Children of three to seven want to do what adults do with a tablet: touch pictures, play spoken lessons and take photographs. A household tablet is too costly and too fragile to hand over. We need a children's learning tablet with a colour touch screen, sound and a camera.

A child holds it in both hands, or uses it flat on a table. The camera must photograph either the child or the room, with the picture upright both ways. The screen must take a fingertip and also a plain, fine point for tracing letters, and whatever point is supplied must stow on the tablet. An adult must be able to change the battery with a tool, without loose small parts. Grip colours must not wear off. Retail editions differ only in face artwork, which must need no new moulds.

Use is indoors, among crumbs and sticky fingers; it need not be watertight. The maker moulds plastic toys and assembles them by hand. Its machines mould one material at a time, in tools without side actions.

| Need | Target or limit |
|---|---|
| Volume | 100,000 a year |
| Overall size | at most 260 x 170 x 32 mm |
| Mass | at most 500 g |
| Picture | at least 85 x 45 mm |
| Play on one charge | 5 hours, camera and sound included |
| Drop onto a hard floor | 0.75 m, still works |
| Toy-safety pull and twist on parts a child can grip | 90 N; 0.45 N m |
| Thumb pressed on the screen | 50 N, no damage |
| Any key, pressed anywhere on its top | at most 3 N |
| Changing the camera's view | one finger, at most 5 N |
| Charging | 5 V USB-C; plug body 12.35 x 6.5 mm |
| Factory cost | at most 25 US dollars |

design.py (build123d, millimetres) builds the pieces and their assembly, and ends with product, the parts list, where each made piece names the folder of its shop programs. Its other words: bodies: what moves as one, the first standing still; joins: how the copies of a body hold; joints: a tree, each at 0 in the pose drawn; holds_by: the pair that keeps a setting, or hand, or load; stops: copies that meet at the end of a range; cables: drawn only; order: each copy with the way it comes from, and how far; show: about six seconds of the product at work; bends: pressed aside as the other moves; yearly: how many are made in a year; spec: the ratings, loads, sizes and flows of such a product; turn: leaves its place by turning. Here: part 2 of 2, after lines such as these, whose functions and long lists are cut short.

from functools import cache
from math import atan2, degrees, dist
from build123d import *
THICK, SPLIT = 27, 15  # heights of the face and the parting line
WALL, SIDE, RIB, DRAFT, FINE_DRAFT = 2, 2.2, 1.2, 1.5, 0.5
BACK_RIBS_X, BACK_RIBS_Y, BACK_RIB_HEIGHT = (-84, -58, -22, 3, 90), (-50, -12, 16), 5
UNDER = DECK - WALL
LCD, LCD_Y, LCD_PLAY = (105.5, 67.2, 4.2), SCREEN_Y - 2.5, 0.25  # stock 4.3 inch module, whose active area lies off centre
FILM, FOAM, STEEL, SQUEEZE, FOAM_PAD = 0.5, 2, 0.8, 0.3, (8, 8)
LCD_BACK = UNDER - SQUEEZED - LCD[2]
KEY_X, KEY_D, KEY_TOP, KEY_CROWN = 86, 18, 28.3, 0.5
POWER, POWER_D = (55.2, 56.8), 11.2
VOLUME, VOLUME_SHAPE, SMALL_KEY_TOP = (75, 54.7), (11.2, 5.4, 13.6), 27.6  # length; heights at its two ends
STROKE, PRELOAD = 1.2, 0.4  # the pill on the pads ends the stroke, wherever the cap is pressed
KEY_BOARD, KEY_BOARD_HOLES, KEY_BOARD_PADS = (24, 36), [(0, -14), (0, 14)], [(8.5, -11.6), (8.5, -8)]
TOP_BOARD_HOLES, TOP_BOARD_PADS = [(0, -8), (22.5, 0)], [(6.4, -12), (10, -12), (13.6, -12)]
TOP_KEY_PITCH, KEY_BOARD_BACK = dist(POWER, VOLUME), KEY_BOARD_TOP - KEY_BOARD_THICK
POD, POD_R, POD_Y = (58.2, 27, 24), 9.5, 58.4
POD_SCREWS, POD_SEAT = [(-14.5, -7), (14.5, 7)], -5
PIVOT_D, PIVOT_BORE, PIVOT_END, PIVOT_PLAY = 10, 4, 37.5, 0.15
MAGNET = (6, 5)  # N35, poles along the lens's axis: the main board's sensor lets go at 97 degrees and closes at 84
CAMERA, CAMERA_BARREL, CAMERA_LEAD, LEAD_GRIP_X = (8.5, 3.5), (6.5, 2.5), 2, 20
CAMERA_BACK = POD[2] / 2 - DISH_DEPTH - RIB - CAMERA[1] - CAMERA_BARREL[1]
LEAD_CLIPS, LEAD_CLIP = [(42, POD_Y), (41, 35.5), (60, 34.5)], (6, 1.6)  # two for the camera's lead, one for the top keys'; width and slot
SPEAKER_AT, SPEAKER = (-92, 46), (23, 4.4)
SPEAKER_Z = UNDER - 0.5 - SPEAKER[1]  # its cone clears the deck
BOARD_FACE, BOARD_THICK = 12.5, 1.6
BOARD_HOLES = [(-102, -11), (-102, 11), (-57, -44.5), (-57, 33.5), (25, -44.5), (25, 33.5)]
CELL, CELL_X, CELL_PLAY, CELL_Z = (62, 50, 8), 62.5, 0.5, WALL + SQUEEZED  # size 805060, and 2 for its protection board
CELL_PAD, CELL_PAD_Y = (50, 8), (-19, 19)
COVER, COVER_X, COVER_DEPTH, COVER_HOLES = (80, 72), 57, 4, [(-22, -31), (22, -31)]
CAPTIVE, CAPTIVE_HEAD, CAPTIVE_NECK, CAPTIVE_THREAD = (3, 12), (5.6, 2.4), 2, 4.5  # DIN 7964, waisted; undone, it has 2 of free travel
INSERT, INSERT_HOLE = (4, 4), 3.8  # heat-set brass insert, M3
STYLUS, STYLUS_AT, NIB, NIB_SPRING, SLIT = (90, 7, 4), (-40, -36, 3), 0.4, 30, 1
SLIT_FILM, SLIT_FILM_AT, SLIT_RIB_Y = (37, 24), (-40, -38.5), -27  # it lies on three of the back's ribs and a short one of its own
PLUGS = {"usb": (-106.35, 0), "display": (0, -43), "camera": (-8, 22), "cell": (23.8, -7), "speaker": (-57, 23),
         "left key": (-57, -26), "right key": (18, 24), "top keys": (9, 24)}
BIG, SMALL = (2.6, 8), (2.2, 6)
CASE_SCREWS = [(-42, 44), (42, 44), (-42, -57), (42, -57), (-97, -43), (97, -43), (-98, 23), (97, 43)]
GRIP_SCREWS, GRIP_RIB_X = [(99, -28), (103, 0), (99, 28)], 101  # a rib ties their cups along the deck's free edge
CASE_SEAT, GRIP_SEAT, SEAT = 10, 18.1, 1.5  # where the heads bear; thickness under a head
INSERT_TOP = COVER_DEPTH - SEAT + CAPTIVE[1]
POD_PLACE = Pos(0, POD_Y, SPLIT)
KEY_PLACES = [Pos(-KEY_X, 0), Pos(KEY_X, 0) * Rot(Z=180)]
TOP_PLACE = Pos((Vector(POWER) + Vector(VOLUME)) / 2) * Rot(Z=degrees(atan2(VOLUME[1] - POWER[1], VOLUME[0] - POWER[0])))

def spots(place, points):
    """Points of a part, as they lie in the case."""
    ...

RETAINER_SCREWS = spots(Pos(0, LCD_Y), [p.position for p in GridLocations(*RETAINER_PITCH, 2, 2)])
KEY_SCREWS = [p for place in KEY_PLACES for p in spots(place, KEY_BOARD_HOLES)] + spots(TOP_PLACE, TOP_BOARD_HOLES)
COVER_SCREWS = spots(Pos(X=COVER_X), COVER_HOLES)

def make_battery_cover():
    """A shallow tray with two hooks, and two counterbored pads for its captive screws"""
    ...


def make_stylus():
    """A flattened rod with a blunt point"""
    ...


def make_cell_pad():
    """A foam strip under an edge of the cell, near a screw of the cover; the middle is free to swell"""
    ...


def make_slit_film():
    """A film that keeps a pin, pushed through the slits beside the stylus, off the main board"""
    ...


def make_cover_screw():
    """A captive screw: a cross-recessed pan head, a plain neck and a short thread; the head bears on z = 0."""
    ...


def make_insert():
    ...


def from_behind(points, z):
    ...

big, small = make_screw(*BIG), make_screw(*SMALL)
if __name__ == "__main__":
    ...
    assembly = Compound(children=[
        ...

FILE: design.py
        *[Pos(CELL_X, y, WALL) * make_cell_pad() for y in CELL_PAD_Y],  # Cell pad
        Pos(X=COVER_X) * make_battery_cover(),  # Battery cover-1
        Pos(STYLUS_AT) * make_stylus(),  # Stylus-1
        Pos(*SLIT_FILM_AT, WALL + BACK_RIB_HEIGHT) * make_slit_film(),  # Slit film-1

        *[place * big for place in from_behind(CASE_SCREWS, CASE_SEAT)],  # Case screw
        *[place * big for place in from_behind(BOARD_HOLES, BOARD_FACE)],  # Board screw
        *[place * small for place in from_behind(GRIP_SCREWS, GRIP_SEAT)],  # Grip screw
        *[place * small for place in from_behind(RETAINER_SCREWS, LCD_BACK - STEEL)],  # Retainer screw
        *[place * small for place in from_behind(KEY_SCREWS, KEY_BOARD_BACK)],  # Key board screw
        *[POD_PLACE * place * small for place in from_behind(POD_SCREWS, POD_SEAT)],  # Pod screw
        *[place * make_cover_screw() for place in from_behind(COVER_SCREWS, COVER_DEPTH - SEAT)],  # Cover screw
        *[Pos(*at, INSERT_TOP) * make_insert() for at in COVER_SCREWS],  # Insert
    ])


def copies(name, count):
    return [f"{name}-{k + 1}" for k in range(count)]


def lead(finish, *points, d=0.8, start="case"):
    """A wire through points; each stretch heads for the next point."""
    path = [Vector(p) for p in points]
    ways = [(b - a).normalized() for a, b in zip([path[0], *path], [*path[1:], path[-1]])]
    return {"d": d, "finish": finish, "through": [[start if k < 3 else "case", list(p), list(way)] for k, (p, way) in enumerate(zip(path, ways))]}


def plug(name, dx=0, dy=0):
    """A terminal of one of the main board's sockets."""
    return PLUGS[name][0] + dx, PLUGS[name][1] + dy, BOARD_FACE - 1.2


def clipped(clip, way, dy=0, dz=0):
    """A straight stretch through one of the front shell's clips."""
    x, y = LEAD_CLIPS[clip]
    return [(x + way * dx, y + dy, SPLIT + dz) for dx in (-1.5, 1.5)]


COLOURS = ["red plastic", "black plastic", "white plastic"]
LEFT_PADS, RIGHT_PADS, TOP_PADS = *[spots(p, KEY_BOARD_PADS) for p in KEY_PLACES], spots(TOP_PLACE, TOP_BOARD_PADS)

# Leads and their routes
CABLES = [
    lead("orange plastic", (0, LCD_Y - LCD[1] / 2, LCD_BACK + 1), (0, -45, 18), (0, -50, 14.5), (0, -49.5, 11.5), plug("display", dy=-2), d=1.2),
    lead("black plastic", (CAMERA[0] / 2, POD_Y, SPLIT + CAMERA_BACK), (12, POD_Y, SPLIT), (LEAD_GRIP_X, POD_Y, SPLIT), (30, POD_Y, SPLIT),
         (PIVOT_END, POD_Y, SPLIT), *clipped(0, 1), (47.5, 56, SPLIT), (49.5, 50, 14.5), (49.5, 42, 14.5), (47, 37.3, SPLIT), *clipped(1, -1),
         (35, 36.2, 12), (30, 37.5, 9.5), (20, 38, 9), (0, 38, 9), plug("camera", 2, 14), plug("camera", dy=9), plug("camera", dy=2),
         d=CAMERA_LEAD, start="pod"),
    *[lead(COLOURS[k], (SPEAKER_AT[0] + 8 - 3 * k, SPEAKER_AT[1] - 5 - 3 * k, SPEAKER_Z + SPEAKER[1] / 2),
           (-80 - 3 * k, 37 - 3 * k, 17), (-72, 25 - k, 12), plug("speaker", -8, 0.5 - k), plug("speaker", -1, 0.5 - k)) for k in (0, 1)],
    *[lead(COLOURS[k], (*p, KEY_BOARD_BACK), (p[0] + 2 + k, p[1] - 1, 15.7), (-73 + k, -19, 15.5), (-70 + k, -25 + k, 12),
           plug("left key", -1, k - 0.5)) for k, p in enumerate(LEFT_PADS)],
    *[lead(COLOURS[k], (*p, KEY_BOARD_BACK), (p[0] - 3, p[1] + 2, 15), (44, 28 + k, 14.5), (34, 29 + k, 11), (27, 29 + k, 9), (21, 30 + k, 9.5),
           plug("right key", 0.5 - k, 4), plug("right key", 0.5 - k, 1)) for k, p in enumerate(RIGHT_PADS)],
    *[lead(COLOURS[k], (*p, KEY_BOARD_BACK), (p[0] - 1, p[1] - 3, 14.5), (66, 35.5, 15.4 - 0.8 * k), *clipped(2, -1, dz=0.4 - 0.8 * k),
           (46, 31.3, 13.5 - 0.8 * k), (34, 31.5 + k, 9), (16, 32 + k, 9), plug("top keys", k - 1, 6), plug("top keys", k - 1, 1)) for k, p in enumerate(TOP_PADS)],
    *[lead(COLOURS[k], (CELL_X - CELL[0] / 2, 11 - dx, CELL_Z + 2), (28, 11 - dx, 5.5), (PLUGS["cell"][0] + dx, 7, 8),
           (PLUGS["cell"][0] + dx, 2, 9.8), plug("cell", dx, 3), d=1.2) for k, dx in enumerate((-2, 2, 0))],
]

KEYS = {"left key": ("Round cap-1", "Key board-1", "Front shell-1"), "shutter key": ("Round cap-2", "Key board-2", "Front shell-1"),
        "power key": ("Power cap-1", "Top key board-1", "Front shell-1"), "volume key": ("Volume cap-1", "Top key board-1", "Front shell-1")}
KEY_CENTRES = [(-KEY_X, 0), (KEY_X, 0), POWER, VOLUME]
SILVER, BLUE = "#b3b3ad plastic", "#0c3fbe plastic"
BEHIND, FRONT = {"from": [0, 0, -1], "travel": 40}, {"from": [0, 0, 1], "travel": 40}


def made(name, material, finish, **more):
    return {name: {"folder": name.lower().replace(" ", "_"), "material": material, "finish": finish, **more}}


product = {
    "name": "Children's learning tablet with swivel camera",
    "yearly": 100000,
    "pieces": {
        **made("Front shell", "ABS", SILVER), **made("Rear shell", "ABS", BLUE), **made("Grip panel", "ABS", BLUE),
        **made("Trim strip", "ABS", "#d2391f plastic", set=True), **made("Artwork panel", "PET", "#1468d6 plastic"),
        **made("Slit film", "PET", "white plastic"),
        **made("Corner bumper", "TPE", BLUE), **made("Mirrored corner bumper", "TPE", BLUE), **made("Bottom bumper", "TPE", BLUE),
        **made("Round cap", "ABS", "#72b6e2 plastic"), **made("Power cap", "ABS", SILVER), **made("Volume cap", "ABS", SILVER),
        **made("Key dome", "silicone", "white rubber"),
        **made("Pod front", "ABS", BLUE), **made("Pod back", "ABS", BLUE),
        **made("Detent sleeve", "acetal (POM)", "white plastic", flexible=True),
        **made("Display gasket", "foam", "black foam"), **made("Cell pad", "foam", "black foam"), **made("Foam pad", "foam", "black foam"),
        **made("Display retainer", "galvanised steel DX51D", "zinc steel"),
        **made("Battery cover", "ABS", BLUE), **made("Stylus", "ABS", "#d2391f plastic"),
        **made("Main board", "FR4", "green plastic"), **made("Key board", "FR4", "green plastic"), **made("Top key board", "FR4", "green plastic"),
        "Display": {"bought": "4.3 inch TFT display 480 x 272 with resistive touch panel and LED backlight 16 V 40 mA",
                    "finish": "#4a4a47 plastic", "material": "glass", "grams": 58},
        "Camera module": {"bought": "CMOS camera module 2 MP, fixed focus, with a lead of 24 fine wires that ends in a 0.5 mm flex tip",
                          "finish": "black plastic", "grams": 1},
        "Speaker": {"bought": "speaker 23 mm 8 ohm 0.5 W", "finish": "black plastic", "grams": 3},
        "Cell": {"bought": "lithium polymer cell 805060 3.7 V 3000 mAh with protection circuit and thermistor", "finish": "aluminium", "grams": 57},
        "Carbon pill": {"bought": "conductive carbon pill 3 x 0.5", "finish": "black rubber", "material": "silicone"},
        **{name: {"bought": "TAPPING %gx%g" % BIG} for name in ("Case screw", "Board screw")},
        **{name: {"bought": "TAPPING %gx%g" % SMALL} for name in ("Grip screw", "Retainer screw", "Key board screw", "Pod screw")},
        "Cover screw": {"bought": "captive pan-head screw DIN 7964 M%g x %g" % CAPTIVE, "finish": "zinc steel", "material": "steel",
                        "threads": [{"male": True, "d": CAPTIVE[0], "pitch": 0.5, "from": [0, 0, CAPTIVE_THREAD - CAPTIVE[1]], "to": [0, 0, -CAPTIVE[1]]}]},
        "Insert": {"bought": f"INSERT M{CAPTIVE[0]}x{INSERT[1]}"},
        "Magnet": {"bought": "MAGNET %gx%g" % MAGNET},
    },
    "bodies": {"case": ["Front shell-1"],
               "pod": ["Pod front-1", "Pod back-1", "Camera module-1", "Foam pad-1", "Magnet-1", "Detent sleeve-1", *copies("Pod screw", 2)],
               **{name: [key[0]] for name, key in KEYS.items()}},
    # Each glue is the self-adhesive back of a film or foam
    "joins": [["Artwork panel-1", "Front shell-1", "glue"], ["Slit film-1", "Rear shell-1", "glue"], ["Display gasket-1", "Front shell-1", "glue"],
              *[[pad, "Battery cover-1", "glue"] for pad in copies("Cell pad", 2)],
              ["Foam pad-1", "Camera module-1", "glue"], ["Foam pad-1", "Pod back-1", "glue"],
              ["Foam pad-2", "Speaker-1", "glue"], ["Foam pad-2", "Rear shell-1", "glue"],
              ["Trim strip-1", "Front shell-1", "stake"], ["Stylus-1", "Rear shell-1", "snap"],
              *[[insert, "Rear shell-1", "press"] for insert in copies("Insert", 2)],
              *[[f"Key dome-{k + 1}", key[1], "press"] for k, key in enumerate(KEYS.values())],
              *[[pill, dome, "overmould"] for pill, dome in zip(copies("Carbon pill", 4), copies("Key dome", 4))]],
    # The sleeve's second bump holds in the rear shell just as the first does in the front shell
    "joints": [{"name": "swivel", "type": "hinge", "on": "case", "moves": "pod", "at": [0, POD_Y, SPLIT], "axis": [-1, 0, 0], "range": [0, 180],
                "holds_by": ["Detent sleeve-1", "Front shell-1"]},
               *[{"name": name, "type": "slide", "on": "case", "moves": name, "at": [*at, UNDER], "axis": [0, 0, -1], "range": [0, STROKE]}
                 for name, at in zip(KEYS, KEY_CENTRES)]],
    # A key's stroke ends when its dome's solid crown stands on the board, on the pill
    "stops": [{"joint": "swivel", "at": 0, "between": ["Pod front-1", "Front shell-1"]},
              {"joint": "swivel", "at": 180, "between": ["Pod back-1", "Front shell-1"]},
              *[{"joint": name, "at": at, "between": [key[0], other]}
                for k, (name, key) in enumerate(KEYS.items()) for at, other in ((STROKE, f"Key dome-{k + 1}"), (0, key[2]))]],
    "bends": [["Detent sleeve-1", "Front shell-1"], ["Detent sleeve-1", "Rear shell-1"],
              *[[f"Key dome-{k + 1}", key[0]] for k, key in enumerate(KEYS.values())]],
    "cables": CABLES,
    "order": [
        {"put": ["Front shell-1"]},
        {"put": ["Trim strip-1"], **FRONT}, {"put": ["Grip panel-1"], **FRONT}, {"put": copies("Grip screw", 3), **BEHIND},
        {"put": ["Display gasket-1"], **BEHIND}, {"put": ["Display-1", "Speaker-1"], **BEHIND}, {"put": ["Foam pad-2"], **BEHIND},
        {"put": ["Display retainer-1"], **BEHIND}, {"put": copies("Retainer screw", 4), **BEHIND},
        {"put": [key[0] for key in KEYS.values()], **BEHIND},
        *[step for board, domes in (("Key board-1", [1]), ("Key board-2", [2]), ("Top key board-1", [3, 4])) for step in (
            {"group": board.lower(), "steps": [{"put": [f"Key dome-{k}" for k in domes]},
                                               {"put": [f"Carbon pill-{k}" for k in domes], **BEHIND}, {"put": [board], **BEHIND}]},
            {"put": ["@" + board.lower()], **BEHIND})],
        {"put": copies("Key board screw", 6), **BEHIND},
        {"put": ["Main board-1"], **BEHIND}, {"put": copies("Board screw", 6), **BEHIND},
        {"group": "pod", "steps": [{"put": ["Pod front-1"]}, {"put": ["Camera module-1", "Magnet-1"], **BEHIND}, {"put": ["Foam pad-1"], **BEHIND},
                                   {"put": ["Pod back-1"], **BEHIND}, {"put": copies("Pod screw", 2), **BEHIND},
                                   {"put": ["Detent sleeve-1"], "from": [-1, 0, 0], "travel": 10}]},
        {"put": ["@pod"], **BEHIND},
        {"put": [*copies("Corner bumper", 2), *copies("Mirrored corner bumper", 2), "Bottom bumper-1"], **BEHIND},
        {"group": "back", "steps": [{"put": ["Rear shell-1"]}, {"put": copies("Insert", 2), **FRONT}, {"put": ["Slit film-1"], **FRONT}]},
        {"put": ["@back"], **BEHIND}, {"put": copies("Case screw", 8), **BEHIND},
        {"put": ["Cell-1"], **BEHIND},
        {"group": "cover", "steps": [{"put": ["Battery cover-1"]}, {"put": copies("Cell pad", 2), **FRONT}]},
        {"put": ["@cover"], "turn": {"at": [COVER_X, COVER[1] / 2, 0], "axis": [1, 0, 0], "angle": 15}, "path": [[0, -4, -1], [0, 0, -40]]},
        {"put": copies("Cover screw", 2), **BEHIND},
        {"put": ["Stylus-1"], **BEHIND}, {"put": ["Artwork panel-1"], **FRONT},
    ],
    "show": [{"move": {"power key": STROKE}, "seconds": 0.4}, {"move": {"power key": 0}, "light": True, "seconds": 0.4},
             {"move": {"volume key": STROKE, "left key": STROKE}, "seconds": 0.3}, {"move": {"volume key": 0, "left key": 0}, "seconds": 0.3},
             {"move": {"swivel": 180}, "seconds": 1.8},
             {"move": {"shutter key": STROKE}, "seconds": 0.4}, {"move": {"shutter key": 0}, "seconds": 0.4},
             {"move": {"swivel": 0}, "seconds": 1.8}],
    # Watts and hours hold for lessons, with the backlight at 70%
    "spec": {"size": [235, 151, KEY_TOP], "volts": 5, "watts": 1.3, "run_hours": 7.5,
             "loads": [{"on": "Pod front-1", "newtons": 90, "way": [0, 1, 0]}, {"joint": "swivel", "newton_metres": 0.45},
                       {"on": "Corner bumper-1", "newtons": 90, "way": [1, 1, 0]}, {"on": "Display-1", "newtons": 50, "way": [0, 0, -1]}]},
}
